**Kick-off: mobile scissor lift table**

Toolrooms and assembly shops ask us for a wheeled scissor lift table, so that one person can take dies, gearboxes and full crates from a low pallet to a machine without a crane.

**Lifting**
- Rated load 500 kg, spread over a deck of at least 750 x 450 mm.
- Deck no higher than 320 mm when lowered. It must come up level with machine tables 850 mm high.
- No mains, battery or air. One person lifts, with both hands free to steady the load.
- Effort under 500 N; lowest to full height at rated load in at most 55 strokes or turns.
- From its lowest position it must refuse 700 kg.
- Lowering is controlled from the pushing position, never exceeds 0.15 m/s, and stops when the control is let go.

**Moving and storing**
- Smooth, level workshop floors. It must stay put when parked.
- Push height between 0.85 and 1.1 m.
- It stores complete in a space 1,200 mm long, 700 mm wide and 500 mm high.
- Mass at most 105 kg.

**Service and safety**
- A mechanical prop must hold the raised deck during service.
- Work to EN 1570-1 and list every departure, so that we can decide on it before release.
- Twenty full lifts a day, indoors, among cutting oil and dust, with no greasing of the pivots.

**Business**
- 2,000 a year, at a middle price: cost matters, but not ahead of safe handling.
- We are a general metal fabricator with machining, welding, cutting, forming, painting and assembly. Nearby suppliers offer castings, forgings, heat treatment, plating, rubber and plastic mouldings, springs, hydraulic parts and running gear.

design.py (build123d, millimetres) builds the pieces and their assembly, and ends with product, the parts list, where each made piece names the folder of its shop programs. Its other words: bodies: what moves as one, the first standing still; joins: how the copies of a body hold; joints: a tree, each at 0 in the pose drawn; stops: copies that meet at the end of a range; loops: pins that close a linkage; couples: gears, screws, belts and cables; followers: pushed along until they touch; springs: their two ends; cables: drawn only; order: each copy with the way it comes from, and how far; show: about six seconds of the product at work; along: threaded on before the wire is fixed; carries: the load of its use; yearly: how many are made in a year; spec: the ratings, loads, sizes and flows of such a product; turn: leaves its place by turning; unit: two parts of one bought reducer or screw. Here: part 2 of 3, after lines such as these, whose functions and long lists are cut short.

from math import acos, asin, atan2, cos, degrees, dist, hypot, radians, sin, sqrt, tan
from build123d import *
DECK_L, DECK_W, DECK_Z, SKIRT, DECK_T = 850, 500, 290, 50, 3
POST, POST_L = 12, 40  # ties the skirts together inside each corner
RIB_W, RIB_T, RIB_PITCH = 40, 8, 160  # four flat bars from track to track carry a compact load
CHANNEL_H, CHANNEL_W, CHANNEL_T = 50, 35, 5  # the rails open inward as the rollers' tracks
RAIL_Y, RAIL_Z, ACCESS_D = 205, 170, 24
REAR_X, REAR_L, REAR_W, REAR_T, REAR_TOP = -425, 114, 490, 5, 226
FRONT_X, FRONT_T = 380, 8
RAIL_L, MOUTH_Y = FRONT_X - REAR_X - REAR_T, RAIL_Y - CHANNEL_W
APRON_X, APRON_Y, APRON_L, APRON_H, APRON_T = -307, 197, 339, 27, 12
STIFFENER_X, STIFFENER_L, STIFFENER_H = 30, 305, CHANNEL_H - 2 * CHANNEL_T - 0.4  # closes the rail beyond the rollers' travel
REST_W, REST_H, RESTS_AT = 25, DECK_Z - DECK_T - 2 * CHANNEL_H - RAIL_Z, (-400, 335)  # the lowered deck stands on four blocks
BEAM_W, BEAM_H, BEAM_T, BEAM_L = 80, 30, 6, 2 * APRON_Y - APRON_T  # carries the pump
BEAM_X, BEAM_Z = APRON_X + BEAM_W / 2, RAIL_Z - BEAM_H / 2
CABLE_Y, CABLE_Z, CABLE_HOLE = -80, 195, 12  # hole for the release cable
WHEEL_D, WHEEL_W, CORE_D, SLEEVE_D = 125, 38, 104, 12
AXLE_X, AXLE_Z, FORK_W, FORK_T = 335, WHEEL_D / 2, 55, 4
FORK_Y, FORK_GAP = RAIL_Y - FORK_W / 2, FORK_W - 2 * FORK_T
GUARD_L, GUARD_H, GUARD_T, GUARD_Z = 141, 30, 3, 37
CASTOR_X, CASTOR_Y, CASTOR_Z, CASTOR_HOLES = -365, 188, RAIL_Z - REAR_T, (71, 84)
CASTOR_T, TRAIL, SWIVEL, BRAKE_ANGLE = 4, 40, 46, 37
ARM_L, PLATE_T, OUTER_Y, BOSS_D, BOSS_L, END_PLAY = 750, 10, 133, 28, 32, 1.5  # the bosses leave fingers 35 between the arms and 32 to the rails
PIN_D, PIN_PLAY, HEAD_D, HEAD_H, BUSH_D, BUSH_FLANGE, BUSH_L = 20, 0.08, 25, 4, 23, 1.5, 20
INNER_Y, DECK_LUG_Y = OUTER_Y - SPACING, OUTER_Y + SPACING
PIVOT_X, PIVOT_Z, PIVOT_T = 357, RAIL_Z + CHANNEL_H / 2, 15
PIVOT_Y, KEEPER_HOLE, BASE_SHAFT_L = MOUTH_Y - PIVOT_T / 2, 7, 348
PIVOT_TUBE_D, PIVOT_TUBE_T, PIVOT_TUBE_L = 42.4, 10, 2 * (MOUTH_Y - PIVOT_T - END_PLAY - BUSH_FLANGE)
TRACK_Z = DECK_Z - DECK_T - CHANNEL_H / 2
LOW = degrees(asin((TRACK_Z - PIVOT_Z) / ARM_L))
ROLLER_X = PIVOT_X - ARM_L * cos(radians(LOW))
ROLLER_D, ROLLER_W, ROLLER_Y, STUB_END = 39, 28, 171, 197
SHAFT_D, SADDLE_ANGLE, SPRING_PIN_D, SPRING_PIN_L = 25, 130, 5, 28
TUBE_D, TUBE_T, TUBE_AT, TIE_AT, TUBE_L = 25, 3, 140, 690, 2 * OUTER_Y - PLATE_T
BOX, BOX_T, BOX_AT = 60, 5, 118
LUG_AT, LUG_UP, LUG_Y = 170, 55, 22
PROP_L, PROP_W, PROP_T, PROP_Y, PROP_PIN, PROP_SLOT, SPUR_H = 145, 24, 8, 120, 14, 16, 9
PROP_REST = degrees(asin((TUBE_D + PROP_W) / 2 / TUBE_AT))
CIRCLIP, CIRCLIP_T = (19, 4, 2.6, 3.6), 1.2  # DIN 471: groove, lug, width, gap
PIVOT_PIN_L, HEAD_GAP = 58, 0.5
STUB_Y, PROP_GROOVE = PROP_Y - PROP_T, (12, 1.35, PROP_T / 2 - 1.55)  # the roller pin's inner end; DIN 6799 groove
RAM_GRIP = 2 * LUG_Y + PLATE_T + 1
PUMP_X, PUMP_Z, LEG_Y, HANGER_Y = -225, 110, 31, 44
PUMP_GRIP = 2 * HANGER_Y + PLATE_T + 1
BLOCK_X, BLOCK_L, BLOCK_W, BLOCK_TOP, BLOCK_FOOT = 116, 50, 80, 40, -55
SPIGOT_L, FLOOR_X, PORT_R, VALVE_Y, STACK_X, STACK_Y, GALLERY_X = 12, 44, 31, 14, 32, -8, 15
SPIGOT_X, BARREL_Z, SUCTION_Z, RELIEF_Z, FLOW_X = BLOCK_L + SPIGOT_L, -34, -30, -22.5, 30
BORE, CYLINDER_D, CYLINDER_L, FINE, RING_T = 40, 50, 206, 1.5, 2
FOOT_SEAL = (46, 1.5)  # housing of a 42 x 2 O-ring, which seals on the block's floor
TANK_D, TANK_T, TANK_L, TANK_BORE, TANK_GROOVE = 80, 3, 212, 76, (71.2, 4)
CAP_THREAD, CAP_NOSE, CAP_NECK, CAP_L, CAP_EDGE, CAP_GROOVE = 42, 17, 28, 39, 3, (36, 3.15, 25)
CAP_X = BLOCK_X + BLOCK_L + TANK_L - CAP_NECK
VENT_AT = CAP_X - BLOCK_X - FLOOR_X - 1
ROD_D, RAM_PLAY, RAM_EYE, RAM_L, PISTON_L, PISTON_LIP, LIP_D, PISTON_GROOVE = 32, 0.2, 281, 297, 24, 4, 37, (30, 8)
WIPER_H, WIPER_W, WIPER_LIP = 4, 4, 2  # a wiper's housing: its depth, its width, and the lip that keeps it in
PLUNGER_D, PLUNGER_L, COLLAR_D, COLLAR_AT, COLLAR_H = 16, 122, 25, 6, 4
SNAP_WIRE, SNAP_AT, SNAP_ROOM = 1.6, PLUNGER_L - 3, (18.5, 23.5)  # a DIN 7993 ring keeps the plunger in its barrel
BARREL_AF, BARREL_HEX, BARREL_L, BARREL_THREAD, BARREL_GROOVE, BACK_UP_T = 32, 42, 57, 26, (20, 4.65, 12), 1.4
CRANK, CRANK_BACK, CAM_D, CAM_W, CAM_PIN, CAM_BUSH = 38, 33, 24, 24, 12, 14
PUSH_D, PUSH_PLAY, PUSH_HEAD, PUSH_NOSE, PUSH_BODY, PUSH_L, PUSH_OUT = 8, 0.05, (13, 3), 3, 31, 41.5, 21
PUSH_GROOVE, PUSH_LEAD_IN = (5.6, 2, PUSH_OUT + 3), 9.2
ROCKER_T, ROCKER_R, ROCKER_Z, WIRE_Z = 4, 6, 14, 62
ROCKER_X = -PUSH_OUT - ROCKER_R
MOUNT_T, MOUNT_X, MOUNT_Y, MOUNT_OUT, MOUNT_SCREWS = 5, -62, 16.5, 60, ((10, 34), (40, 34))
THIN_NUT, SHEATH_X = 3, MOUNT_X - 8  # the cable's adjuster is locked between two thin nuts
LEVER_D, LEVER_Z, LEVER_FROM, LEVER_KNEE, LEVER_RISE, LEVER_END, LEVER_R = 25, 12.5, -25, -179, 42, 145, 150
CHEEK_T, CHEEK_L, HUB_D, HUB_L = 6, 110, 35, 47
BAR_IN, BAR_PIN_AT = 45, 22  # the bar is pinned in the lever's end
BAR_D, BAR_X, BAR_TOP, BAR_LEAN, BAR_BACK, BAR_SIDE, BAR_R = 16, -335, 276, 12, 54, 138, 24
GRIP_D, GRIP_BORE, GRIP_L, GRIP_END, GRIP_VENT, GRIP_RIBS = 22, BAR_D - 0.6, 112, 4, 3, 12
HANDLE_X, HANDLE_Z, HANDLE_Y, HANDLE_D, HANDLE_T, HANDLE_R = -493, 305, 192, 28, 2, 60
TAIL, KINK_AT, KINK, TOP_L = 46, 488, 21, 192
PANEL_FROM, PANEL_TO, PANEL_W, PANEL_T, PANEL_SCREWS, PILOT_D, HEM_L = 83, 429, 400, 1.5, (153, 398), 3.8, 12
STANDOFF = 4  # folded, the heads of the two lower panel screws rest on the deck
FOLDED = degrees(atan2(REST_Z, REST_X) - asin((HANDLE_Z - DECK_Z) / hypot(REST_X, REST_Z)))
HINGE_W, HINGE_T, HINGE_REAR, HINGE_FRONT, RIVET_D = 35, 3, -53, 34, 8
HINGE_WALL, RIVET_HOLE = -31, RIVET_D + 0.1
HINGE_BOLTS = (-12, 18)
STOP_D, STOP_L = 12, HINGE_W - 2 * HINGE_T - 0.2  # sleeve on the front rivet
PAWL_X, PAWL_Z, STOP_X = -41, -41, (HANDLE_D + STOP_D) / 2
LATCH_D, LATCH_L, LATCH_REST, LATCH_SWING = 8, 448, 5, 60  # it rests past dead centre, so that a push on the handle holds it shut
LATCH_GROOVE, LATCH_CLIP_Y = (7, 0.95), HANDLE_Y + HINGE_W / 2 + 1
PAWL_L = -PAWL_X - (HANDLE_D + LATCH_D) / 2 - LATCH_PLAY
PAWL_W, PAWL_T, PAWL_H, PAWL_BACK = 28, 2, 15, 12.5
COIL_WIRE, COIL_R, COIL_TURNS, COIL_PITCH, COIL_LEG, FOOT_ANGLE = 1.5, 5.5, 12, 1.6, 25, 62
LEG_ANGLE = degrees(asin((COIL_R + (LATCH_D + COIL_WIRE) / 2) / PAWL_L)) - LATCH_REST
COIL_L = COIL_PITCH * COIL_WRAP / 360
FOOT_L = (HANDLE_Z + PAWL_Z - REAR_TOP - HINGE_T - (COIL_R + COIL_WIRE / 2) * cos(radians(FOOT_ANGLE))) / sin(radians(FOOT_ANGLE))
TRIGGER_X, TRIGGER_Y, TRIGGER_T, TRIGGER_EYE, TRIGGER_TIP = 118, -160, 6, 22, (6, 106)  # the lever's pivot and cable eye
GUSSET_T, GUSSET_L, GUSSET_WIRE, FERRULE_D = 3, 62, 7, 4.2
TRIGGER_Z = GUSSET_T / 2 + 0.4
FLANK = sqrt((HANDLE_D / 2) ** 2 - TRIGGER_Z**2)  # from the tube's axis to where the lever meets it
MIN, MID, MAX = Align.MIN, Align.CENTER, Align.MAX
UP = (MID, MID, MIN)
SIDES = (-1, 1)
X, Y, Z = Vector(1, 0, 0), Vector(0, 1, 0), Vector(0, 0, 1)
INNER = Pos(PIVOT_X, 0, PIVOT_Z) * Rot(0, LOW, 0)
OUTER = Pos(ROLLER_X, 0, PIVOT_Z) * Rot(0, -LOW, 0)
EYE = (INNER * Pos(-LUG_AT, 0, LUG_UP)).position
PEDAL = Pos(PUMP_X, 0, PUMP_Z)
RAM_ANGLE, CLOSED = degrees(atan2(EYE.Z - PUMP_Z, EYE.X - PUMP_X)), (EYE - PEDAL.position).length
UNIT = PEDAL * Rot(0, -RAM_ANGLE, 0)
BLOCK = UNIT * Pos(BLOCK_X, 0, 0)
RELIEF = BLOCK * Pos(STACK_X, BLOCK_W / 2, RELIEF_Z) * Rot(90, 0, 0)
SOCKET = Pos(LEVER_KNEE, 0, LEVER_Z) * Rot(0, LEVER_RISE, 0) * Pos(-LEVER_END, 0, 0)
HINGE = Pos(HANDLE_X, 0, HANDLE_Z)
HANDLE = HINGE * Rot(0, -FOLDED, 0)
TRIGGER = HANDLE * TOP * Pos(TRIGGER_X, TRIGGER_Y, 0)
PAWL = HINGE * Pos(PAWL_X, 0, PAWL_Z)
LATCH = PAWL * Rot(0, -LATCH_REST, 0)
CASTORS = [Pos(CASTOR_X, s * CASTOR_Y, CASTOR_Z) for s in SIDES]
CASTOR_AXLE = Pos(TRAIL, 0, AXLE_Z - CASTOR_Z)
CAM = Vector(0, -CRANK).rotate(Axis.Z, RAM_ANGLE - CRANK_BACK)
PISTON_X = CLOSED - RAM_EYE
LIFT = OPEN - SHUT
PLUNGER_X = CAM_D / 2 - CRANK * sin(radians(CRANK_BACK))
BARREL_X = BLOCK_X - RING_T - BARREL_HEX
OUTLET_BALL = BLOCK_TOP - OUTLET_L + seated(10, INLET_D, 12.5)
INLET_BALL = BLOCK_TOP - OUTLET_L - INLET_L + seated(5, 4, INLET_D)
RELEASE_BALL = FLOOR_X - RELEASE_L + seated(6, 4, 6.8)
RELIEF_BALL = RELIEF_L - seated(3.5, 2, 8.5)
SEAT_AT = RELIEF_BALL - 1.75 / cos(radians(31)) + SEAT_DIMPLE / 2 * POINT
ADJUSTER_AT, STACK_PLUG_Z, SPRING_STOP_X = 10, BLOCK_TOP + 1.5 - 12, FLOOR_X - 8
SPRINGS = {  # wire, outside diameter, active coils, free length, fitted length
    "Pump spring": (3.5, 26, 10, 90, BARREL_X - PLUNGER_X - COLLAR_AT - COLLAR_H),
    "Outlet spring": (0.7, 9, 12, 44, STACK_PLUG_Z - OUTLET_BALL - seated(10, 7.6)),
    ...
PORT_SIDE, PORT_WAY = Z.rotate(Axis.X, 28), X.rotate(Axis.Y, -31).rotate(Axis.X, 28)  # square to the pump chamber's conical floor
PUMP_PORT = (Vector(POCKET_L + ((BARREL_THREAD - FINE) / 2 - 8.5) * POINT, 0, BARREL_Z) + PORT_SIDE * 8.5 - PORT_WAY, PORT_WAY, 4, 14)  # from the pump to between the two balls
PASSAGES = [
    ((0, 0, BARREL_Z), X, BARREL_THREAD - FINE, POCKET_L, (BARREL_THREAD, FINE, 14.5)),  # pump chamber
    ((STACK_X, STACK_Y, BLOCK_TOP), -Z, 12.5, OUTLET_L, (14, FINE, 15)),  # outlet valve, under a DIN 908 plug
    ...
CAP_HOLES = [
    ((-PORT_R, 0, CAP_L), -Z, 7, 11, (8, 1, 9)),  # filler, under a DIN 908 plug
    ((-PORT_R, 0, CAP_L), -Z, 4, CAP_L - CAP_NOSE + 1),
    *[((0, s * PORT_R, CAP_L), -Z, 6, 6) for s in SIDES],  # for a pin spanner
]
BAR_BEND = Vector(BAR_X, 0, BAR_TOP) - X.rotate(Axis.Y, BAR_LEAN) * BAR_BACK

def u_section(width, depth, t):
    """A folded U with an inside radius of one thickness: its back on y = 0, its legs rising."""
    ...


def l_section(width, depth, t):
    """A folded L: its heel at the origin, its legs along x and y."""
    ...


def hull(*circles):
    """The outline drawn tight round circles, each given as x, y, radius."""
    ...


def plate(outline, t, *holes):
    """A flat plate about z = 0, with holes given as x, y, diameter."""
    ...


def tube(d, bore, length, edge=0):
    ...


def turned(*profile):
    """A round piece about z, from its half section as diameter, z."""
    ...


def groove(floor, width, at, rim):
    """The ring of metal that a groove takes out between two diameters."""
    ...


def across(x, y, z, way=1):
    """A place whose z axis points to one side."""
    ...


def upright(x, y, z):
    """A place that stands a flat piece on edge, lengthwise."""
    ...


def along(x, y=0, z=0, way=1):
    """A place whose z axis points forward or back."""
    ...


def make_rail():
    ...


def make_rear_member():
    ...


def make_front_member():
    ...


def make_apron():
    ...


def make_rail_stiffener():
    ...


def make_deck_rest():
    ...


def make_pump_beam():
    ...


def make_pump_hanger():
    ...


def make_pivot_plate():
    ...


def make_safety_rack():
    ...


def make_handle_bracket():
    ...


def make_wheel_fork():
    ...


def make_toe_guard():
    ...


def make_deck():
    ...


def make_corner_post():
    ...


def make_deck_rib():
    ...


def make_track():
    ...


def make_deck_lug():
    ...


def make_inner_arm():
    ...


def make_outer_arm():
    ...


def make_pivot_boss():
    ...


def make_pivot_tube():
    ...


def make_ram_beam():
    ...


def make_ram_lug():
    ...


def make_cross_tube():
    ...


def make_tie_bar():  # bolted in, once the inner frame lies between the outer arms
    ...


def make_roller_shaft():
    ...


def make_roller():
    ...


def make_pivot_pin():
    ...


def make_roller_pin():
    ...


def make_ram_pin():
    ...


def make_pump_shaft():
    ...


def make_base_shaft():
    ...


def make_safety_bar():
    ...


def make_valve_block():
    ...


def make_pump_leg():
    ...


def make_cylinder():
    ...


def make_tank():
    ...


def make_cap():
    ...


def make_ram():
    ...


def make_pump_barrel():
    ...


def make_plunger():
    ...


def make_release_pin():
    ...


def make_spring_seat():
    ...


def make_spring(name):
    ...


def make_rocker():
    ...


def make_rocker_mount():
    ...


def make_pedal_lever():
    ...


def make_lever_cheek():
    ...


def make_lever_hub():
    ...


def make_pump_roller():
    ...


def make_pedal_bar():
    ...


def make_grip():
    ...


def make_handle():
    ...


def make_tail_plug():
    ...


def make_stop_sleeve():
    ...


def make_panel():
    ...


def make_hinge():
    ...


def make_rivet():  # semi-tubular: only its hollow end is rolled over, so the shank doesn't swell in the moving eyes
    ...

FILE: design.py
def make_pawl():
    with BuildPart() as pawl:
        with BuildSketch(), Locations((-PAWL_BACK, 0)):
            add(u_section(PAWL_W, 50, PAWL_T), rotation=-90)
        extrude(amount=PAWL_H / 2, both=True)
        with BuildSketch(Plane.XZ):
            SlotCenterPoint((0, 0), (PAWL_L, 0), PAWL_H)
            with Locations((0, 0), (PAWL_L, 0)):
                Circle(RIVET_HOLE / 2, mode=Mode.SUBTRACT)
        extrude(amount=PAWL_W, both=True, mode=Mode.INTERSECT)
    return pawl.part

def make_latch_rod():
    with BuildPart() as rod:
        add(tube(LATCH_D, 0, LATCH_L, 0.5))
        for z in (LATCH_L / 2 + LATCH_CLIP_Y, LATCH_L / 2 - LATCH_CLIP_Y - LATCH_GROOVE[1]):
            add(groove(*LATCH_GROOVE, z, LATCH_D), mode=Mode.SUBTRACT)
    return rod.part


LEG_TIP = Rot(0, 0, -LEG_ANGLE) * Pos(COIL_LEG, COIL_R, 0)
FOOT_TIP = Rot(0, 0, -FOOT_ANGLE) * Pos(FOOT_L, -COIL_R, COIL_L)


def make_latch_spring():
    with BuildPart() as spring:
        with BuildSketch(Plane.XZ), Locations((COIL_R, COIL_L / 2)):
            SlotCenterToCenter(COIL_L, COIL_WIRE, rotation=90)
        revolve(axis=Axis.Z)
        for tip, length in ((LEG_TIP, COIL_LEG), (FOOT_TIP, FOOT_L)):
            with Locations(tip * along(0, way=-1)):
                Cylinder(COIL_WIRE / 2 - 0.02, length, align=UP)
    return spring.part


def make_release_lever():
    heel = FLANK - HANDLE_Y - TRIGGER_Y  # rests on the side tube
    with BuildSketch() as outline:
        Polygon((11, -9), (11, 50), TRIGGER_TIP, (-4, 118), (-14, 115), (-12, 109), (-6, 110), (-2, 103), (-3, 58), (-10, 50),
                (-10, 4), (-26, -8), (-26, heel), (-18, heel), (-8, -9), align=None)
        fillet(outline.vertices(), 2)
        with Locations((0, TRIGGER_EYE)):  # the wire runs through a slit to its nipple
            Rectangle(12, 3, align=(MAX, MID), mode=Mode.SUBTRACT)
    return plate(outline.sketch, TRIGGER_T, (0, 0, 6.2), (0, TRIGGER_EYE, 5))


def make_lever_gusset():
    edge = HANDLE_D / 2 - HANDLE_Y - TRIGGER_Y
    with BuildPart() as gusset:
        with BuildSketch(Plane.XZ.offset(-edge)), Locations((12 - GUSSET_L, -GUSSET_T / 2)):
            add(l_section(GUSSET_L, GUSSET_WIRE + 11, GUSSET_T))
        extrude(amount=edge - TRIGGER_EYE - 8)
        Hole(3.1)
        with Locations(along(0, TRIGGER_EYE, GUSSET_WIRE)):  # socket for the sheath's stepped ferrule
            Hole(FERRULE_D / 2)
    return gusset.part


# Bought units

def make_tread():
    with BuildPart() as tread:
        Cylinder(WHEEL_D / 2, WHEEL_W)
        fillet(tread.edges().filter_by(GeomType.CIRCLE), 8)
        Hole(CORE_D / 2)
        Cylinder(CORE_D / 2 + 3, 8, mode=Mode.SUBTRACT)  # keyed on the centre's rib
    return tread.part


def make_wheel():
    with BuildPart() as wheel:
        Cylinder(CORE_D / 2, WHEEL_W - 2)
        Cylinder(CORE_D / 2 - 6, WHEEL_W, mode=Mode.SUBTRACT)
        Cylinder(CORE_D / 2 + 3, 8)
        with PolarLocations(CORE_D / 4, 8):
            Box(CORE_D / 2 - 6, 3, WHEEL_W - 8)
        Cylinder(20, FORK_GAP - 1)
        Hole(SLEEVE_D / 2 + 0.05)
    return wheel.part


def make_castor_plate():
    with BuildPart() as top:
        with BuildSketch():
            RectangleRounded(CASTOR_HOLES[0] + 26, CASTOR_HOLES[1] + 26, 8)
            with GridLocations(*CASTOR_HOLES, 2, 2):
                Circle(4.5, mode=Mode.SUBTRACT)
        extrude(amount=-CASTOR_T)
        add(turned((0, -CASTOR_T), (64, -CASTOR_T), (60, -8), (14, -8), (14, -17.7), (22, -17.7), (18, -21), (0, -21)))  # race and king pin
    return top.part

def make_castor_fork():
    axle, crown, face = CASTOR_AXLE.position, -13.5, FORK_W / 2
    slide = plate(Polygon((-14, -12), (14, -12), (10, 42), (22, 66), (-28, 66), (-22, 10), align=None), 3)
    with BuildPart() as fork:
        with BuildSketch(Plane.YZ), Locations((0, crown)):
            add(u_section(FORK_W, 110, FORK_T), rotation=180)
        extrude(amount=70, both=True)
        with BuildSketch(Plane.XZ):
            add(hull((-25, crown, 6), (21, crown, 6), (axle.X, axle.Z, 16)))
        extrude(amount=FORK_W, both=True, mode=Mode.INTERSECT)
        add(turned((0, crown), (70, crown), (70, -11), (62, -8.2), (0, -8.2)))
        Hole(7.1)
        with Locations(CASTOR_AXLE):
            add(castor_guard())
            with Locations(across(0, -face - 16, 0)):  # axle bolt, with its nut and head
                add(tube(10, 0, FORK_W + 20, 1))
            with Locations(across(0, -face, 0)):
                add(tube(SLEEVE_D, 0, FORK_W))
            with Locations(across(0, -face - 8.9, 0, -1), across(0, face + 2.5, 0)):
                add(hexagon(16, 6))
            with Locations(upright(0, -face - 4, 0)):  # brake slide, and its shoe over the tread
                add(slide)
            with Locations((8, -face - 5.5, 65), (-17, -face - 12, 63)):
                Box(22, 9, 3, align=(MID, MIN, MIN))
            with Locations((8, -face, 65)):
                Box(22, FORK_W - 12, 3, align=(MID, MIN, MIN))
    return fork.part


def castor_guard():
    with BuildPart() as guard:
        with BuildSketch():
            RectangleRounded(144, FORK_W + 5, 5)
            RectangleRounded(139, FORK_W, 2.5, mode=Mode.SUBTRACT)
        extrude(amount=40, both=True)
        with BuildSketch(Plane.XZ):
            Polygon((-72, -30), (-45, -30), (-15, -18), (15, -18), (45, -30), (72, -30), (72, -3), (50, -3), (20, 10), (-20, 10), (-50, -3), (-72, -3), align=None)
        extrude(amount=FORK_W, both=True, mode=Mode.INTERSECT)
    return guard.part


def make_castor_brake():
    with BuildPart() as brake:
        with BuildSketch():
            Circle(20)
            RectangleRounded(128, 18, 7)
            Circle(5.1, mode=Mode.SUBTRACT)
        extrude(amount=3)
        with Locations((0, 7.5, 0)), GridLocations(84, 0, 2, 1):  # treads
            Box(30, 3, 15, align=UP)
    return brake.part


def hexagon(flats, height):
    with BuildPart() as part:
        with BuildSketch():
            RegularPolygon(flats / 2, 6, major_radius=False)
        extrude(amount=height)
    return part.part


HEXAGONS = {3: (5.5, 2), 6: (10, 4), 8: (13, 5.3, 6.8, 9.2), 10: (16, 6.4)}  # across flats, head, nut's hexagon, nut over all

def make_bolt(d, length):
    with BuildPart() as bolt:
        add(hexagon(*HEXAGONS[d][:2]))
        Cylinder(d / 2, length, align=(MID, MID, MAX))
    return bolt.part


def make_nut(d):
    flats, _, body, height = HEXAGONS[d]
    with BuildPart() as nut:
        add(hexagon(flats, body))
        Cylinder(0.46 * flats, height, align=UP)
        Hole(d / 2)
    return nut.part


def make_thin_nut():
    with BuildPart() as nut:
        add(hexagon(10, THIN_NUT))
        Hole(3)
    return nut.part


def make_cable_adjuster():
    with BuildPart() as adjuster:
        add(hexagon(8, 8))
        Cylinder(3, 20, align=(MID, MID, MAX))
        with Locations((0, 0, 8)):
            CounterBoreHole(1.25, 2.6, 6)
    return adjuster.part


def make_dome_nut():
    with BuildPart() as nut:
        Cylinder(7.6, 20, align=UP)
        fillet(nut.edges().sort_by(Axis.Z)[-1], 7)
        add(hexagon(16, 8))
        Cylinder(5, 12, align=UP, mode=Mode.SUBTRACT)
    return nut.part


def make_set_screw(d, length):
    with BuildPart() as screw:
        Cylinder(d / 2, length, align=(MID, MID, MAX))
        add(Pos(0, 0, -0.6 * d) * hexagon(d / 2, 0.6 * d), mode=Mode.SUBTRACT)
    return screw.part


def make_plug(d, length, collar, key):
    with BuildPart() as plug:
        add(turned((0, -length), (d, -length), (d, 0), (collar, 0), (collar, 3), (0, 3)))
        add(Pos(0, 0, 3 - key) * hexagon(key, key), mode=Mode.SUBTRACT)
    return plug.part


def make_flow_valve():
    with BuildPart() as valve:
        add(make_plug(14, 12, 19, 6))
        add(turned((0, -12), (11, -12), (11, -28), (9.95, -28), (9.95, -35), (4, -35), (4, -22), (0, -22)))
        with Locations(across(0, 0, -25)):
            Hole(1.5)
    return valve.part


def make_strainer():  # the gauze in its windows is left out
    with BuildPart() as strainer:
        add(turned((0, -6), (6, -6), (6, 0), (8, 0), (8, 25), (0, 25)))
        add(hexagon(8, 4))
        add(turned((0, -6), (4, -6), (4, 4), (6, 4), (6, 24), (0, 24)), mode=Mode.SUBTRACT)
        with Locations((0, 0, 14)):
            Box(10, 4, 18, mode=Mode.SUBTRACT)
    return strainer.part


def make_cable_clamp():
    with BuildPart() as clamp:
        add(turned((3, -5), (4.9, -5), (4.9, ROCKER_T / 2), (7, ROCKER_T / 2), (7, 4), (0, 4), (0, 0), (3, 0)))
        with Locations(along(0)):
            Hole(0.9)
    return clamp.part


def make_panel_screw():
    return turned((0, -13), (1, -13), (4.8, -9), (4.8, 0), (9.1, 0), (9.1, 2.3), (6, 4), (0, 4))


def make_clevis_pin(d, grip, floor, clip):
    with BuildPart() as part:
        add(turned((0, -2), (d + 4, -2), (d + 4, 0), (d - 0.05, 0), (d - 0.05, grip + 3), (0, grip + 3)))
        add(groove(floor, clip + 0.05, grip, d), mode=Mode.SUBTRACT)
    return part.part


def make_clip(floor, outside, t, gap):
    with BuildPart() as clip:
        add(tube(outside, floor, t))
        Box(gap, outside, 2 * t, align=(MID, MAX, MID), mode=Mode.SUBTRACT)
    return clip.part


def make_circlip():
    floor, lug, width, gap = CIRCLIP
    inner, ear = floor / 2, gap / 2 + 2
    with BuildPart() as ring:
        with BuildSketch() as flat:
            with Locations((0, 0.2 * width)):
                Circle(inner + 0.8 * width)
            with Locations((-ear, -0.6 * inner), (ear, -0.6 * inner)):
                Rectangle(4, inner + lug, align=(MID, MAX))
            Circle(inner + lug, mode=Mode.INTERSECT)
            Circle(inner, mode=Mode.SUBTRACT)
            Rectangle(gap, inner + 2 * lug, align=(MID, MAX), mode=Mode.SUBTRACT)
            fillet(flat.vertices(), 0.15 * width)
            with Locations([(s * ear, -sqrt((inner + lug - 2) ** 2 - ear**2)) for s in SIDES]):
                Circle(1, mode=Mode.SUBTRACT)
        extrude(amount=CIRCLIP_T)
    return ring.part


def make_bush():
    with BuildPart() as bush:
        add(turned((PIN_D, BUSH_FLANGE), (30, BUSH_FLANGE), (30, 0), (BUSH_D, 0), (BUSH_D, 0.6 - PLATE_T), (BUSH_D - 0.44, -PLATE_T), (PIN_D, -PLATE_T)))
        fillet(bush.edges().filter_by(GeomType.CIRCLE).group_by(Axis.Z)[-1].sort_by(SortBy.RADIUS)[0], 0.9 * BUSH_FLANGE)
        Box(0.284, 30, 30, align=(MID, MAX, MID), mode=Mode.SUBTRACT)  # the joint of the rolled strip
    return bush.part


def make_plain_bush(d, outside):
    with BuildPart() as bush:
        Cylinder(outside / 2, BUSH_L, align=UP)
        chamfer(bush.edges().filter_by(GeomType.CIRCLE), 1, tan(radians(20)), reference=bush.faces().filter_by(GeomType.CYLINDER)[0])
        Hole(d / 2)
        chamfer(bush.edges().filter_by(GeomType.CIRCLE).group_by(SortBy.RADIUS)[0], (outside - d) / 10)
        Box(0.1 + 0.008 * outside, outside, 3 * BUSH_L, align=(MID, MAX, MID), mode=Mode.SUBTRACT)  # the joint of the rolled strip
    return bush.part


def make_wiper(d):  # drawn free, into the rod
    return turned((d + 1, 0), (d + 2 * WIPER_H, 0), (d + 2 * WIPER_H, WIPER_W), (d + 3.6, WIPER_W), (d + 1, WIPER_W + WIPER_LIP), (d - 0.6, WIPER_W + WIPER_LIP), (d + 1, 3))


def make_cup_seal(bore, d, h):
    lip = [(0.3, 1), (0.1, 1), (-0.07, 0.82), (0.05, 0.4), (0.02, 0.06), (0.07, 0)]  # drawn free, into what it presses
    section = [(0.5, 0.55), *lip, *[(1 - u, v) for u, v in lip[::-1]]]
    return turned(*[(bore + u * (d - bore), v * h) for u, v in section])


def make_grommet():
    return turned((7, -2), (17, -2), (17, 0), (CABLE_HOLE, 0), (CABLE_HOLE, REAR_T), (14, REAR_T), (CABLE_HOLE, REAR_T + 2), (7, REAR_T + 2))


def make_o_ring(bore, cord):
    return Torus((bore + cord) / 2, cord / 2)


if __name__ == "__main__":
    rail, apron, hanger, pivot_plate, bracket = make_rail(), make_apron(), make_pump_hanger(), make_pivot_plate(), make_handle_bracket()
    fork, guard, track, deck_lug = make_wheel_fork(), make_toe_guard(), make_track(), make_deck_lug()
    inner_arm, outer_arm, ram_lug, boss = make_inner_arm(), make_outer_arm(), make_ram_lug(), make_pivot_boss()
    roller, pivot_pin, roller_pin, safety_bar, rack = make_roller(), make_pivot_pin(), make_roller_pin(), make_safety_bar(), make_safety_rack()
    leg, cheek, hinge, pawl, latch_spring = make_pump_leg(), make_lever_cheek(), make_hinge(), make_pawl(), make_latch_spring()
    stiffener, rest, post, rib, tail_plug, stop_sleeve = make_rail_stiffener(), make_deck_rest(), make_corner_post(), make_deck_rib(), make_tail_plug(), make_stop_sleeve()
    wheel, tread, sleeve, castor_wheel, castor_tread = make_wheel(), make_tread(), tube(SLEEVE_D, 8.2, FORK_GAP), make_wheel(), make_tread()
    castor_plate, castor_fork, castor_brake = make_castor_plate(), make_castor_fork(), make_castor_brake()
    bolt, axle_bolt, mount_bolt, nut, panel_screw, rivet = make_bolt(8, 20), make_bolt(8, 65), make_bolt(6, 12), make_nut(8), make_panel_screw(), make_rivet()
    bush, circlip, spring_pin, rod_clip = make_bush(), make_circlip(), tube(SPRING_PIN_D, 3, SPRING_PIN_L), make_clip(7, 14, 0.9, 5.8)
    plain_bush, tie_bolt, keeper_bolt, bar_clip = make_plain_bush(PIN_D, BUSH_D), make_bolt(10, 30), make_bolt(6, 20), make_clip(12, 23, 1.3, 10.4)
    small_pin, small_clip, thin_nut, screw_spacer = make_clevis_pin(6, 10, 5, 0.7), make_clip(5, 11, 0.7, 4.1), make_thin_nut(), tube(10, 5.3, STANDOFF)
    small_plug, small_ring, valve_ring, tank_ring = make_plug(8, 8, 12, 4), tube(11.5, 8.2, 1), tube(18, 14.2, 1.5), make_o_ring(71, 3)

    half = PLATE_T / 2
    bosses = [frame * across(x, s * (y + half), 0, s) for frame, x, y in ((OUTER, 0, OUTER_Y), (INNER, -ARM_L / 2, INNER_Y), (OUTER, ARM_L, OUTER_Y)) for s in SIDES]
    rollers = [across(ROLLER_X, s * ROLLER_Y, z, s) for z in (PIVOT_Z, TRACK_Z) for s in SIDES]
    stack, pump = BLOCK * Pos(STACK_X, STACK_Y, 0), UNIT * along(BARREL_X, 0, BARREL_Z)
    castor_bolts = [c * Pos(a * CASTOR_HOLES[0] / 2, b * CASTOR_HOLES[1] / 2, 0) for c in CASTORS for a in SIDES for b in SIDES]
    hinge_bolts = [Pos(HANDLE_X + x, s * HANDLE_Y, REAR_TOP) for s in SIDES for x in HINGE_BOLTS]
    panel_holes = [HANDLE * Pos(x, s * HANDLE_Y, -HANDLE_D / 2 - PANEL_T) * Rot(180, 0, 0) for x in PANEL_SCREWS for s in SIDES]
    swivels = [c * Rot(0, 0, SWIVEL) for c in CASTORS]
    cheek_y, cam_grip = (LEVER_D + CHEEK_T) / 2, LEVER_D + 2 * CHEEK_T + 0.4
    small_pins = [BLOCK * across(ROCKER_X, MOUNT_Y + MOUNT_T, ROCKER_Z, -1), TRIGGER * Pos(0, 0, 10 - GUSSET_T / 2 - 0.2) * Rot(180, 0, 0)]
    small_ports = [BLOCK * across(GALLERY_X, BLOCK_W / 2, 0), UNIT * along(CAP_X + CAP_L, 0, PORT_R)]

    assembly = Compound(children=[
        *[Pos(FRONT_X - RAIL_L / 2, s * RAIL_Y, PIVOT_Z) * Rot(90 + 90 * s, 0, 0) * rail for s in SIDES],  # Rail
        Pos(REAR_X, 0, CASTOR_Z) * make_rear_member(),  # Rear member-1
        along(REAR_X, CABLE_Y, CABLE_Z) * make_grommet(),  # Grommet-1
        along(FRONT_X + FRONT_T / 2, 0, PIVOT_Z) * make_front_member(),  # Front member-1
        *[upright(APRON_X, s * APRON_Y, RAIL_Z) * apron for s in SIDES],  # Apron
        *[upright(STIFFENER_X, s * (MOUTH_Y + CHANNEL_T / 2), RAIL_Z + CHANNEL_T) * stiffener for s in SIDES],  # Rail stiffener
        *[Pos(x, s * (RAIL_Y - CHANNEL_W / 2), RAIL_Z + CHANNEL_H + REST_H / 2) * rest for x in RESTS_AT for s in SIDES],  # Deck rest
        upright(BEAM_X, 0, BEAM_Z) * make_pump_beam(),  # Pump beam-1
        *[upright(PUMP_X, s * HANGER_Y, PUMP_Z) * hanger for s in SIDES],  # Pump hanger
        *[upright(PIVOT_X, s * PIVOT_Y, PIVOT_Z) * pivot_plate for s in SIDES],  # Pivot plate
        *[upright(0, s * PROP_Y, 0) * rack for s in SIDES],  # Safety rack
        *[Pos(REAR_X, s * HANDLE_Y, REAR_TOP) * bracket for s in SIDES],  # Handle bracket
        *[Pos(AXLE_X, s * FORK_Y, AXLE_Z) * fork for s in SIDES],  # Wheel fork
        *[Pos(AXLE_X, s * FORK_Y, GUARD_Z) * Rot(0, 0, 90 + 90 * s) * guard for s in SIDES],  # Toe guard
        *[upright(AXLE_X, s * FORK_Y, AXLE_Z) * wheel for s in SIDES],  # Wheel
        *[upright(AXLE_X, s * FORK_Y, AXLE_Z) * tread for s in SIDES],  # Tread
        *[across(AXLE_X, s * FORK_Y - FORK_GAP / 2, AXLE_Z) * sleeve for s in SIDES],  # Axle sleeve
        *[across(AXLE_X, s * RAIL_Y, AXLE_Z, s) * axle_bolt for s in SIDES],  # Axle bolt
        *[c * castor_plate for c in CASTORS],  # Castor plate
        *[c * castor_fork for c in swivels],  # Castor fork
        *[c * CASTOR_AXLE * upright(0, 0, 0) * castor_wheel for c in swivels],  # Castor wheel
        *[c * CASTOR_AXLE * upright(0, 0, 0) * castor_tread for c in swivels],  # Castor tread
        *[c * CASTOR_AXLE * upright(0, -FORK_W / 2 - 5.7, 0) * Rot(0, 0, BRAKE_ANGLE) * castor_brake for c in swivels],  # Castor brake
        *[b * Pos(0, 0, REAR_T) * bolt for b in castor_bolts],  # Bolt
        *[b * Pos(0, 0, HINGE_T) * bolt for b in hinge_bolts],  # Bolt
        *[b * Pos(0, 0, -CASTOR_T) * Rot(180, 0, 0) * nut for b in castor_bolts],  # Nut
        *[b * Pos(0, 0, -HINGE_T) * Rot(180, 0, 0) * nut for b in hinge_bolts],  # Nut
        *[across(AXLE_X, s * (RAIL_Y - FORK_W), AXLE_Z, -s) * nut for s in SIDES],  # Nut

        Pos(0, 0, DECK_Z) * make_deck(),  # Deck-1
        *[Pos(a * ((DECK_L - POST) / 2 - DECK_T), s * ((DECK_W - POST) / 2 - DECK_T), TRACK_Z) * post for a in SIDES for s in SIDES],  # Corner post
        *[Pos(0, s * RAIL_Y, TRACK_Z) * Rot(90 + 90 * s, 0, 0) * track for s in SIDES],  # Track
        *[upright((n - 1.5) * RIB_PITCH, 0, DECK_Z - DECK_T - RIB_T / 2) * rib for n in range(4)],  # Deck rib
        *[upright(PIVOT_X, s * DECK_LUG_Y, TRACK_Z) * deck_lug for s in SIDES],  # Deck lug
        *[INNER * upright(0, s * INNER_Y, 0) * inner_arm for s in SIDES],  # Inner arm
        INNER * across(0, -PIVOT_TUBE_L / 2, 0) * make_pivot_tube(),  # Pivot tube-1
        INNER * upright(-BOX_AT, 0, 0) * make_ram_beam(),  # Ram beam-1
        *[INNER * upright(-BOX_AT, s * LUG_Y, 0) * ram_lug for s in SIDES],  # Ram lug
        INNER * upright(-ARM_L, 0, 0) * make_roller_shaft(),  # Roller shaft-1
        *[OUTER * upright(0, s * OUTER_Y, 0) * outer_arm for s in SIDES],  # Outer arm
        *[b * boss for b in bosses],  # Pivot boss
        OUTER * across(TUBE_AT, -TUBE_L / 2, 0) * make_cross_tube(),  # Cross tube-1
        OUTER * across(TIE_AT, -TUBE_L / 2, 0) * make_tie_bar(),  # Tie bar-1
        *[OUTER * across(TIE_AT, s * (OUTER_Y + half), 0, s) * tie_bolt for s in SIDES],  # Tie bolt
        *[r * roller for r in rollers],  # Roller
        *[r * Pos(0, 0, (ROLLER_W - BUSH_L) / 2) * plain_bush for r in rollers],  # Plain bush
        *[OUTER * across(0, s * STUB_Y, 0, s) * roller_pin for s in SIDES],  # Roller pin
        *[OUTER * upright(0, s * PROP_Y, 0) * Rot(0, 0, PROP_REST) * safety_bar for s in SIDES],  # Safety bar
        *[upright(ROLLER_X, s * (STUB_Y + PROP_GROOVE[2] + PROP_GROOVE[1] / 2) + 0.65, PIVOT_Z) * bar_clip for s in SIDES],  # Bar clip
        *[b * Pos(0, 0, -PLATE_T - HEAD_GAP) * pivot_pin for b in bosses[2:]],  # Pivot pin
        *[b * along(-SPRING_PIN_L / 2, 0, BOSS_L / 2) * spring_pin for b in bosses],  # Spring pin
        *[OUTER * across(ARM_L / 2, s * (OUTER_Y - half), 0, -s) * bush for s in SIDES],  # Bush
        *[across(PIVOT_X, s * (DECK_LUG_Y - half), TRACK_Z, -s) * bush for s in SIDES],  # Bush
        *[across(PIVOT_X, s * PIVOT_TUBE_L / 2, PIVOT_Z, s) * bush for s in SIDES],  # Bush
        *[PEDAL * across(0, s * y, 0, s) * bush for y in (LEG_Y + half, HUB_L / 2) for s in SIDES],  # Bush
        across(PIVOT_X, -BASE_SHAFT_L / 2, PIVOT_Z) * make_base_shaft(),  # Base shaft-1
        *[Pos(PIVOT_X, s * PIVOT_Y, RAIL_Z + CHANNEL_H) * keeper_bolt for s in SIDES],  # Keeper bolt
        across(EYE.X, -RAM_GRIP / 2, EYE.Z) * make_ram_pin(),  # Ram pin-1
        across(EYE.X, RAM_GRIP / 2, EYE.Z) * circlip,  # Circlip-1

        BLOCK * make_valve_block(),  # Valve block-1
        *[UNIT * upright(0, s * LEG_Y, 0) * leg for s in SIDES],  # Pump leg

        BLOCK * along(FLOOR_X + FOOT_SEAL[1] / 2) * make_o_ring(42, 2),  # Cylinder O-ring-1
        BLOCK * along(FLOOR_X) * make_cylinder(),  # Cylinder-1
        BLOCK * along(BLOCK_L) * make_tank(),  # Tank-1
        BLOCK * along(SPIGOT_X, STACK_Y, SUCTION_Z) * make_strainer(),  # Strainer-1
        *[UNIT * along(x + TANK_GROOVE[1] / 2) * tank_ring for x in (BLOCK_X + BLOCK_L + 4, CAP_X + CAP_NOSE + 3)],  # Tank O-ring
        UNIT * along(CAP_X) * make_cap(),  # Cap-1
        UNIT * along(CAP_X + CAP_GROOVE[2] + CAP_GROOVE[1] / 2) * make_o_ring(32, 2.5),  # Rod O-ring-1
        UNIT * along(CAP_X + CAP_L - WIPER_LIP - WIPER_W) * make_wiper(ROD_D),  # Rod wiper-1
        UNIT * along(PISTON_X) * make_ram(),  # Ram-1
        UNIT * upright(CLOSED, BUSH_L / 2, 0) * plain_bush,  # Plain bush-5
        UNIT * along(PISTON_X + PISTON_LIP + PISTON_GROOVE[1], way=-1) * make_cup_seal(30, 40, 7),  # Piston seal-1
        pump * make_pump_barrel(),  # Pump barrel-1
        BLOCK * along(-RING_T, 0, BARREL_Z) * tube(31, 26.2, RING_T),  # Barrel ring-1
        pump * Pos(0, 0, WIPER_LIP + WIPER_W) * Rot(180, 0, 0) * make_wiper(PLUNGER_D),  # Plunger wiper-1

        pump * Pos(0, 0, BARREL_GROOVE[2]) * make_clip(PLUNGER_D, BARREL_GROOVE[0], BACK_UP_T, 0.3),  # Back-up ring-1
        pump * Pos(0, 0, BARREL_GROOVE[2] + (BARREL_GROOVE[1] + BACK_UP_T) / 2) * make_o_ring(16, 2.5),  # Plunger O-ring-1
        UNIT * along(PLUNGER_X, 0, BARREL_Z) * make_plunger(),  # Plunger-1
        UNIT * along(PLUNGER_X + SNAP_AT, 0, BARREL_Z) * Torus(PLUNGER_D / 2, SNAP_WIRE / 2, major_angle=335),  # Snap ring-1
        pump * Rot(180, 0, 0) * make_spring("Pump spring"),  # Pump spring-1
        stack * Pos(0, 0, INLET_BALL) * Sphere(2.5),  # Inlet ball-1
        stack * Pos(0, 0, OUTLET_BALL) * Sphere(5),  # Outlet ball-1
        stack * Pos(0, 0, STACK_PLUG_Z) * Rot(180, 0, 0) * make_spring("Outlet spring"),  # Outlet spring-1
        stack * Pos(0, 0, BLOCK_TOP + 1.5) * make_plug(14, 12, 19, 6),  # Valve plug-1
        BLOCK * Pos(FLOW_X, VALVE_Y, BLOCK_TOP + 1.5) * make_flow_valve(),  # Flow valve-1
        *[BLOCK * Pos(x, y, BLOCK_TOP) * valve_ring for x, y in ((STACK_X, STACK_Y), (FLOW_X, VALVE_Y))],  # Valve plug ring
        *[p * small_ring for p in small_ports],  # Plug ring
        *[p * Pos(0, 0, 1) * small_plug for p in small_ports],  # Plug
        RELIEF * Pos(0, 0, RELIEF_BALL) * Sphere(1.75),  # Relief ball-1
        RELIEF * Pos(0, 0, SEAT_AT) * Rot(180, 0, 0) * make_spring_seat(),  # Spring seat-1
        RELIEF * Pos(0, 0, ADJUSTER_AT) * make_spring("Relief spring"),  # Relief spring-1
        RELIEF * Pos(0, 0, ADJUSTER_AT - 20) * Rot(180, 0, 0) * make_set_screw(10, 20),  # Adjuster-1
        RELIEF * Pos(0, 0, -1) * tube(14, 10.2, 1),  # Adjuster ring-1
        RELIEF * Pos(0, 0, -1) * Rot(180, 0, 0) * make_dome_nut(),  # Dome nut-1
        BLOCK * Pos(RELEASE_BALL, VALVE_Y, 0) * Sphere(3),  # Release ball-1
        BLOCK * along(SPRING_STOP_X, VALVE_Y, 0, -1) * make_spring("Release spring"),  # Release spring-1
        BLOCK * along(FLOOR_X, VALVE_Y) * make_set_screw(8, 8),  # Spring stop-1
        BLOCK * along(-PUSH_OUT, VALVE_Y) * make_release_pin(),  # Release pin-1
        BLOCK * along(PUSH_GROOVE[2] + PUSH_GROOVE[1] / 2 - PUSH_OUT, VALVE_Y) * make_o_ring(5.5, 1.5),  # Pin O-ring-1
        BLOCK * along(0, VALVE_Y, 0, -1) * make_spring("Return spring"),  # Return spring-1
        BLOCK * make_rocker_mount(),  # Rocker mount-1
        *[BLOCK * Pos(x, y, BLOCK_TOP + MOUNT_T) * mount_bolt for x, y in MOUNT_SCREWS],  # Mount bolt
        BLOCK * upright(ROCKER_X, VALVE_Y, ROCKER_Z) * make_rocker(),  # Rocker-1
        BLOCK * along(SHEATH_X + 2, VALVE_Y, WIRE_Z, -1) * make_cable_adjuster(),  # Cable adjuster-1
        *[BLOCK * along(x, VALVE_Y, WIRE_Z) * thin_nut for x in (MOUNT_X - THIN_NUT, MOUNT_X + MOUNT_T)],  # Cable nut
        BLOCK * upright(ROCKER_X, VALVE_Y, WIRE_Z) * make_cable_clamp(),  # Cable clamp-1
        BLOCK * across(ROCKER_X, VALVE_Y + 5.7, WIRE_Z) * make_bolt(3, 5),  # Clamp screw-1
        *[p * small_pin for p in small_pins],  # Lever pin
        *[p * Pos(0, 0, 10) * small_clip for p in small_pins],  # Lever clip

        PEDAL * across(0, -PUMP_GRIP / 2, 0) * make_pump_shaft(),  # Pump shaft-1
        PEDAL * across(0, PUMP_GRIP / 2, 0) * circlip,  # Circlip-2
        PEDAL * make_pedal_lever(),  # Pedal lever-1
        *[PEDAL * upright(0, s * cheek_y, 0) * cheek for s in SIDES],  # Lever cheek
        PEDAL * across(0, -HUB_L / 2, 0) * make_lever_hub(),  # Lever hub-1
        PEDAL * across(CAM.X, -CAM_W / 2, CAM.Y) * make_pump_roller(),  # Pump roller-1
        PEDAL * across(CAM.X, -BUSH_L / 2, CAM.Y) * make_plain_bush(CAM_PIN, CAM_BUSH),  # Roller bush-1
        PEDAL * across(CAM.X, -cam_grip / 2, CAM.Y) * make_clevis_pin(CAM_PIN, cam_grip, 9, 1.1),  # Roller axle-1
        PEDAL * across(CAM.X, cam_grip / 2, CAM.Y) * make_clip(9, 18.5, 1.1, 7.6),  # Axle clip-1
        Pos(BEAM_X - 20, 0, RAIL_Z - BEAM_H) * turned((0, 0), (16, 0), (13.4, -5), (0, -5)),  # Cushion-1
        PEDAL * make_pedal_bar(),  # Pedal bar-1
        PEDAL * SOCKET * across(BAR_PIN_AT, -SPRING_PIN_L / 2, 0) * spring_pin,  # Spring pin-7
        PEDAL * across(BAR_BEND.X, -BAR_SIDE - GRIP_END, BAR_BEND.Z) * make_grip(),  # Grip-1

        HANDLE * make_handle(),  # Handle-1
        *[HANDLE * along(-TAIL, s * HANDLE_Y) * tail_plug for s in SIDES],  # Tail plug
        HANDLE * Pos(0, 0, -HANDLE_D / 2) * make_panel(),  # Panel-1
        *[p * screw_spacer for p in panel_holes[:2]],  # Screw spacer
        *[p * Pos(0, 0, z) * panel_screw for p, z in zip(panel_holes, (STANDOFF, STANDOFF, 0, 0))],  # Panel screw
        TRIGGER * make_lever_gusset(),  # Lever gusset-1
        TRIGGER * Pos(0, 0, TRIGGER_Z + TRIGGER_T / 2) * make_release_lever(),  # Release lever-1
        *[HINGE * Pos(0, s * HANDLE_Y, 0) * hinge for s in SIDES],  # Hinge
        *[HINGE * across(x, s * (HANDLE_Y + HINGE_W / 2), z, s) * rivet for x, z in ((0, 0), (PAWL_X, PAWL_Z), (STOP_X, PAWL_Z)) for s in SIDES],  # Rivet
        *[HINGE * across(STOP_X, s * HANDLE_Y - STOP_L / 2, PAWL_Z) * stop_sleeve for s in SIDES],  # Stop sleeve
        *[LATCH * Pos(0, s * HANDLE_Y, 0) * pawl for s in SIDES],  # Pawl
        *[PAWL * upright(0, s * HANDLE_Y + COIL_L / 2, 0) * latch_spring for s in SIDES],  # Latch spring
        LATCH * across(PAWL_L, -LATCH_L / 2, 0) * make_latch_rod(),  # Latch rod-1
        *[LATCH * across(PAWL_L, s * LATCH_CLIP_Y, 0, s) * rod_clip for s in SIDES],  # Rod clip
    ])


BLUE = "#2f78c8 paint"
S235, S355, CRMO, CASE = "mild steel S235", "structural steel S355", "alloy steel 42CrMo4", "case-hardening steel 16MnCr5"
CASTOR = "swivel castor with side brake and toe guard, 125 x 38 PU, plate 110 x 97, 250 kg"
WHEEL = "polyurethane wheel 125 x 38 on a nylon centre, with bearings and axle sleeve for M8, 250 kg"
AXIS = list(X.rotate(Axis.Y, -RAM_ANGLE))
LEFT, RIGHT, ABOVE, BELOW, FORE, AFT = [0, 1, 0], [0, -1, 0], [0, 0, 1], [0, 0, -1], [1, 0, 0], [-1, 0, 0]
BACK, CROWN = [-a for a in AXIS], list(Z.rotate(Axis.Y, -RAM_ANGLE))
LID, ARM = list(Z.rotate(Axis.Y, -FOLDED - KINK)), X.rotate(Axis.Y, -LOW)
UNFOLD, RAISED = 90 - FOLDED, {"fold": 90 - FOLDED, "lift": LIFT}


def made(material, finish, *names):
    return {name: {"folder": name.lower().replace(" ", "_"), "material": material, "finish": finish} for name in names}


def bought(name, material, finish, **more):
    return {"bought": name, "material": material, "finish": finish, **more}


def copies(name, *numbers):
    return [f"{name}-{n}" for n in numbers or (1, 2)]


def one(*names):
    return [f"{name}-1" for name in names]


def at(frame, x=0, y=0, z=0):
    return list((frame * Pos(x, y, z)).position)


def thread(male, d, pitch, start, end):
    return {"male": male, "d": d, "pitch": pitch, "from": list(start), "to": list(end)}


def hinge_joint(name, on, moves, place, axis, limits=None, **more):
    return {"name": name, "type": "hinge", "on": on, "moves": moves, "at": place, "axis": axis, **({"range": limits} if limits else {}), **more}


def slide_joint(name, place, limits, axis=AXIS, **more):
    return {"name": name, "type": "slide", "on": "unit", "moves": name, "at": place, "axis": axis, "range": limits, **more}


def put(names, way=None, travel=60):
    return {"put": [names] if isinstance(names, str) else names, **({"from": way, "travel": travel} if way else {})}


def route(name, *moves):
    """A copy that takes several straight moves, listed from its place outward."""
    return {"put": [name], "path": [list(move) for move in moves]}


def pair(name, way, travel=60, first=1):
    """The near copy and the far one, each from its own side: way is 1 from outside, -1 from inside."""
    return [put(f"{name}-{first + i}", [0, s * way, 0], travel) for i, s in enumerate(SIDES)]


def group(name, *steps):
    return {"group": name, "steps": list(steps)}


def on_axis(name, way=AXIS, travel=60):
    return put(f"{name}-1", way, travel)


COPPER = {"Barrel ring": "26 x 31 x 2", "Valve plug ring": "14 x 18 x 1.5", "Adjuster ring": "10 x 14 x 1", "Plug ring": "8 x 11.5 x 1"}
PIECES = {
    **made(S235, BLUE, "Rear member", "Front member", "Handle bracket", "Wheel fork", "Toe guard", "Corner post", "Deck lug", "Deck rest"),
    **made("structural steel S355MC", BLUE, "Deck"),
    **made(S355, BLUE, "Rail", "Rail stiffener", "Apron", "Pump beam", "Pump hanger", "Pivot plate", "Track", "Inner arm", "Outer arm", "Ram beam", "Ram lug", "Roller shaft"),
    **made(S355, BLUE, "Deck rib", "Pivot boss", "Pivot tube", "Cross tube", "Tie bar", "Safety bar", "Safety rack", "Valve block", "Pump leg", "Tank"),
    **made(S355, "zinc steel", "Pedal lever", "Lever cheek", "Lever hub", "Cap"),
    **made(S235, "zinc steel", "Rocker mount", "Hinge", "Pawl", "Release lever"),
    **made(CRMO, "zinc steel", "Pivot pin", "Roller pin", "Ram pin", "Pump shaft", "Base shaft"),
    **made("spring steel", "zinc steel", "Latch rod"),
    **made("steel C45", "zinc steel", "Roller", "Pump barrel", "Stop sleeve"),
    **made("steel C45", "blackened steel", "Rocker"),
    **made(S355, "steel", "Cylinder"),
    **made(CRMO, "chrome", "Ram", "Pedal bar"),
    **made(S355, "chrome", "Handle", "Tail plug"),
    **made(S235, "chrome", "Lever gusset"),
    **made("steel DC01", BLUE, "Panel"),
    **made(CASE, "chrome", "Plunger"),
    **made(CASE, "steel", "Pump roller", "Release pin"),
    **made("brass C360", "brass", "Spring seat"),
    **made("spring steel", "blackened steel", *SPRINGS, "Latch spring"),
    **made("rubber NBR", "black rubber", "Grip"),
    "Rivet": {"folder": "rivet", "material": "cold-heading steel C10C", "finish": "zinc steel", "set": True},
    "Wheel": bought(WHEEL, "nylon", "black plastic", grams=330),
    "Tread": bought(WHEEL, "polyurethane", "#b81f28 plastic", grams=160),
    "Axle sleeve": bought(WHEEL, "steel", "zinc steel", grams=22),
    "Castor plate": bought(CASTOR, "steel", "zinc steel", grams=400),
    "Castor fork": bought(CASTOR, "steel", "zinc steel", grams=850),
    "Castor brake": bought(CASTOR, "steel", "zinc steel", grams=80),
    "Castor wheel": bought(CASTOR, "nylon", "black plastic", grams=330),
    "Castor tread": bought(CASTOR, "polyurethane", "#b81f28 plastic", grams=160),
    "Bush": bought("flanged composite bush 20 x 23 x 11.5, flange 30", "steel, bronze and PTFE", "bronze", grams=11),
    "Circlip": bought("shaft circlip DIN 471 20 x 1.2, groove 19 x 1.3", "spring steel", "blackened steel", grams=1.3, flexible=True),
    "Plain bush": bought("wrapped composite bush 20 x 23 x 20", "steel, bronze and PTFE", "bronze", grams=15.2),
    "Roller bush": bought("wrapped composite bush 12 x 14 x 20", "steel, bronze and PTFE", "bronze", grams=6),
    "Snap ring": bought("round wire snap ring DIN 7993 A16, on a shaft 16, wire 1.6", "spring steel", "blackened steel", grams=0.73, flexible=True),
    "Rod wiper": bought("snap-in rod wiper 32 x 40 x 4 / 6", "rubber NBR", "black rubber", grams=2.3),
    "Plunger wiper": bought("snap-in rod wiper 16 x 24 x 4 / 6", "rubber NBR", "black rubber", grams=1.3),
    "Back-up ring": bought("scarf-cut back-up ring 16 x 20 x 1.4", "PTFE", "natural white nylon", grams=0.35, flexible=True),
    "Strainer": bought("screw-in oil strainer M6, 8 x 25, 150 micron gauze", "brass", "brass", grams=4.5, threads=[thread(True, 6, 1, Z * 0, Z * -6)]),
    "Flow valve": bought("pressure-compensated flow valve, screw-in cartridge M14x1.5 with screen, 1.5 l/min, 315 bar", "steel", "zinc steel", grams=34,
                         threads=[thread(True, 14, FINE, Z * -2, Z * -12)]),
    "Cable clamp": bought("screw nipple 5 x 9 for a 1.5 mm Bowden wire, tapped M3", "steel", "zinc steel", grams=1.3, threads=[thread(False, 3, 0.5, Z * -5, Z * 0)]),
    "Spring pin": bought("slotted spring pin ISO 8752 5 x 28, heavy duty", "spring steel", "blackened steel", grams=2.6),
    "Lever pin": bought("clevis pin with ring groove 6 x 13", "steel", "zinc steel", grams=4),
    "Roller axle": bought("hardened clevis pin with ring groove 12 x 40", "steel", "blackened steel", grams=38),
    "Piston seal": bought("hydraulic rod seal 30 x 40 x 7, polyurethane u-cup, 400 bar", "TPU", "blue", grams=3.7),  # equal lips, so it suits a piston
    "Cable adjuster": bought("Bowden cable adjuster M6 x 20, hexagon 8, for a 5 mm sheath", "steel", "zinc steel", grams=6, threads=[thread(True, 6, 1, Z * 0, Z * -20)]),
    "Screw spacer": bought("round spacer M5 x 4, bore 5.3, outside 10, nylon", "pa6", "natural white nylon", grams=0.3),
    "Grommet": bought("rubber grommet for a 12 mm hole, 12 x 7, 5 mm panel", "rubber NBR", "black rubber", grams=1.3),
    "Valve plug": bought("screw plug DIN908 M14x1.5, steel, hexagon socket 6", "steel", "zinc steel", grams=18, threads=[thread(True, 14, FINE, Z * -2, Z * -12)]),
    "Plug": bought("screw plug DIN908 M8x1, steel, hexagon socket 4", "steel", "zinc steel", grams=5, threads=[thread(True, 8, 1, Z * -1.5, Z * -8)]),
    **{name: bought(f"copper sealing ring DIN 7603 {size}", "copper", "copper") for name, size in COPPER.items()},
    **{name: {"bought": size} for name, size in {
        "Bolt": "ISO4017 M8x20", "Axle bolt": "ISO4017 M8x65", "Nut": "ISO7040 M8", "Mount bolt": "ISO4017 M6x12",
        "Adjuster": "ISO4026 M10x20", "Dome nut": "DIN1587 M10", "Panel screw": "TAPPING 4.8x13", "Spring stop": "ISO4026 M8x8",
        "Tie bolt": "ISO4017 M10x30", "Keeper bolt": "ISO4017 M6x20", "Bar clip": "DIN6799 12", "Clamp screw": "ISO4017 M3x5",
        "Cable nut": "ISO4035 M6", "Lever clip": "DIN6799 5", "Rod clip": "DIN6799 7", "Axle clip": "DIN6799 9", "Cushion": "FOOT 16x5",
        "Inlet ball": "BALL 5", "Release ball": "BALL 6", "Outlet ball": "BALL 10", "Relief ball": "BALL 3.5"}.items()},
    # 90 Shore A
    **{name: bought(f"ORING {size}", "rubber NBR", "black rubber") for name, size in {
        "Tank O-ring": "71x3", "Cylinder O-ring": "42x2", "Rod O-ring": "32x2.5", "Plunger O-ring": "16x2.5", "Pin O-ring": "5.5x1.5"}.items()},
}

for piece, threads in {
    "Valve block": [thread(False, CYLINDER_D, FINE, X * SPIGOT_X, X * (FLOOR_X + 2))],
    "Cylinder": [thread(True, CYLINDER_D, FINE, Z * 0, Z * 22), thread(False, CAP_THREAD, FINE, Z * CYLINDER_L, Z * VENT_AT)],
    "Cap": [thread(True, CAP_THREAD, FINE, Z * 0, Z * (CAP_NOSE - 4))],
    "Pump barrel": [thread(True, BARREL_THREAD, FINE, Z * BARREL_L, Z * (BARREL_HEX + 3))],
}.items():
    holes = {"Valve block": PASSAGES, "Cap": CAP_HOLES}.get(piece, [])
    PIECES[piece]["threads"] = threads + [thread(False, t[0], t[1], p, Vector(p) + way * t[2]) for p, way, _, _, *tap in holes for t in tap]

SHEATH = [
    ["handle", at(TRIGGER, 12 - GUSSET_L, TRIGGER_EYE, GUSSET_WIRE), list(-X.rotate(Axis.Y, -FOLDED - KINK))],
    ["handle", at(HANDLE, PANEL_TO - 10, 20 - HANDLE_Y, -4), AFT],
    ["handle", at(HANDLE, PANEL_FROM + 30, 20 - HANDLE_Y, -4), AFT],
    ["base", [REAR_X - 45, CABLE_Y - 40, DECK_Z - 10], BELOW],
    *[["base", [REAR_X + x, CABLE_Y, CABLE_Z], FORE] for x in (-5, 10)],
    ["base", [BEAM_X, -10, RAIL_Z + 8], [1, 0.5, 0]],
    ["unit", at(BLOCK, SHEATH_X, VALVE_Y, WIRE_Z), AXIS],
]
WIRE = [["release lever", at(TRIGGER, 0, TRIGGER_EYE, TRIGGER_Z + TRIGGER_T / 2), SHEATH[0][2]], *SHEATH, ["rocker", at(BLOCK, ROCKER_X, VALVE_Y, WIRE_Z), AXIS]]
CASTOR_AXIS = list(Y.rotate(Axis.Z, SWIVEL))
NUMBERS, FOUR, SIX = (1, 2), range(1, 5), range(1, 7)
RATED, RELIEF_BAR = 4900, 300

TANK_OIL, PUMP_OIL, RAM_OIL = at(BLOCK, SPIGOT_X - 9, STACK_Y, SUCTION_Z), at(BLOCK, *(PUMP_PORT[0] + PORT_WAY * 5)), at(BLOCK, FLOOR_X - 1, STACK_Y)

product = {
    "name": "Mobile scissor lift table, 500 kg",
    "yearly": 2000,
    "pieces": PIECES,
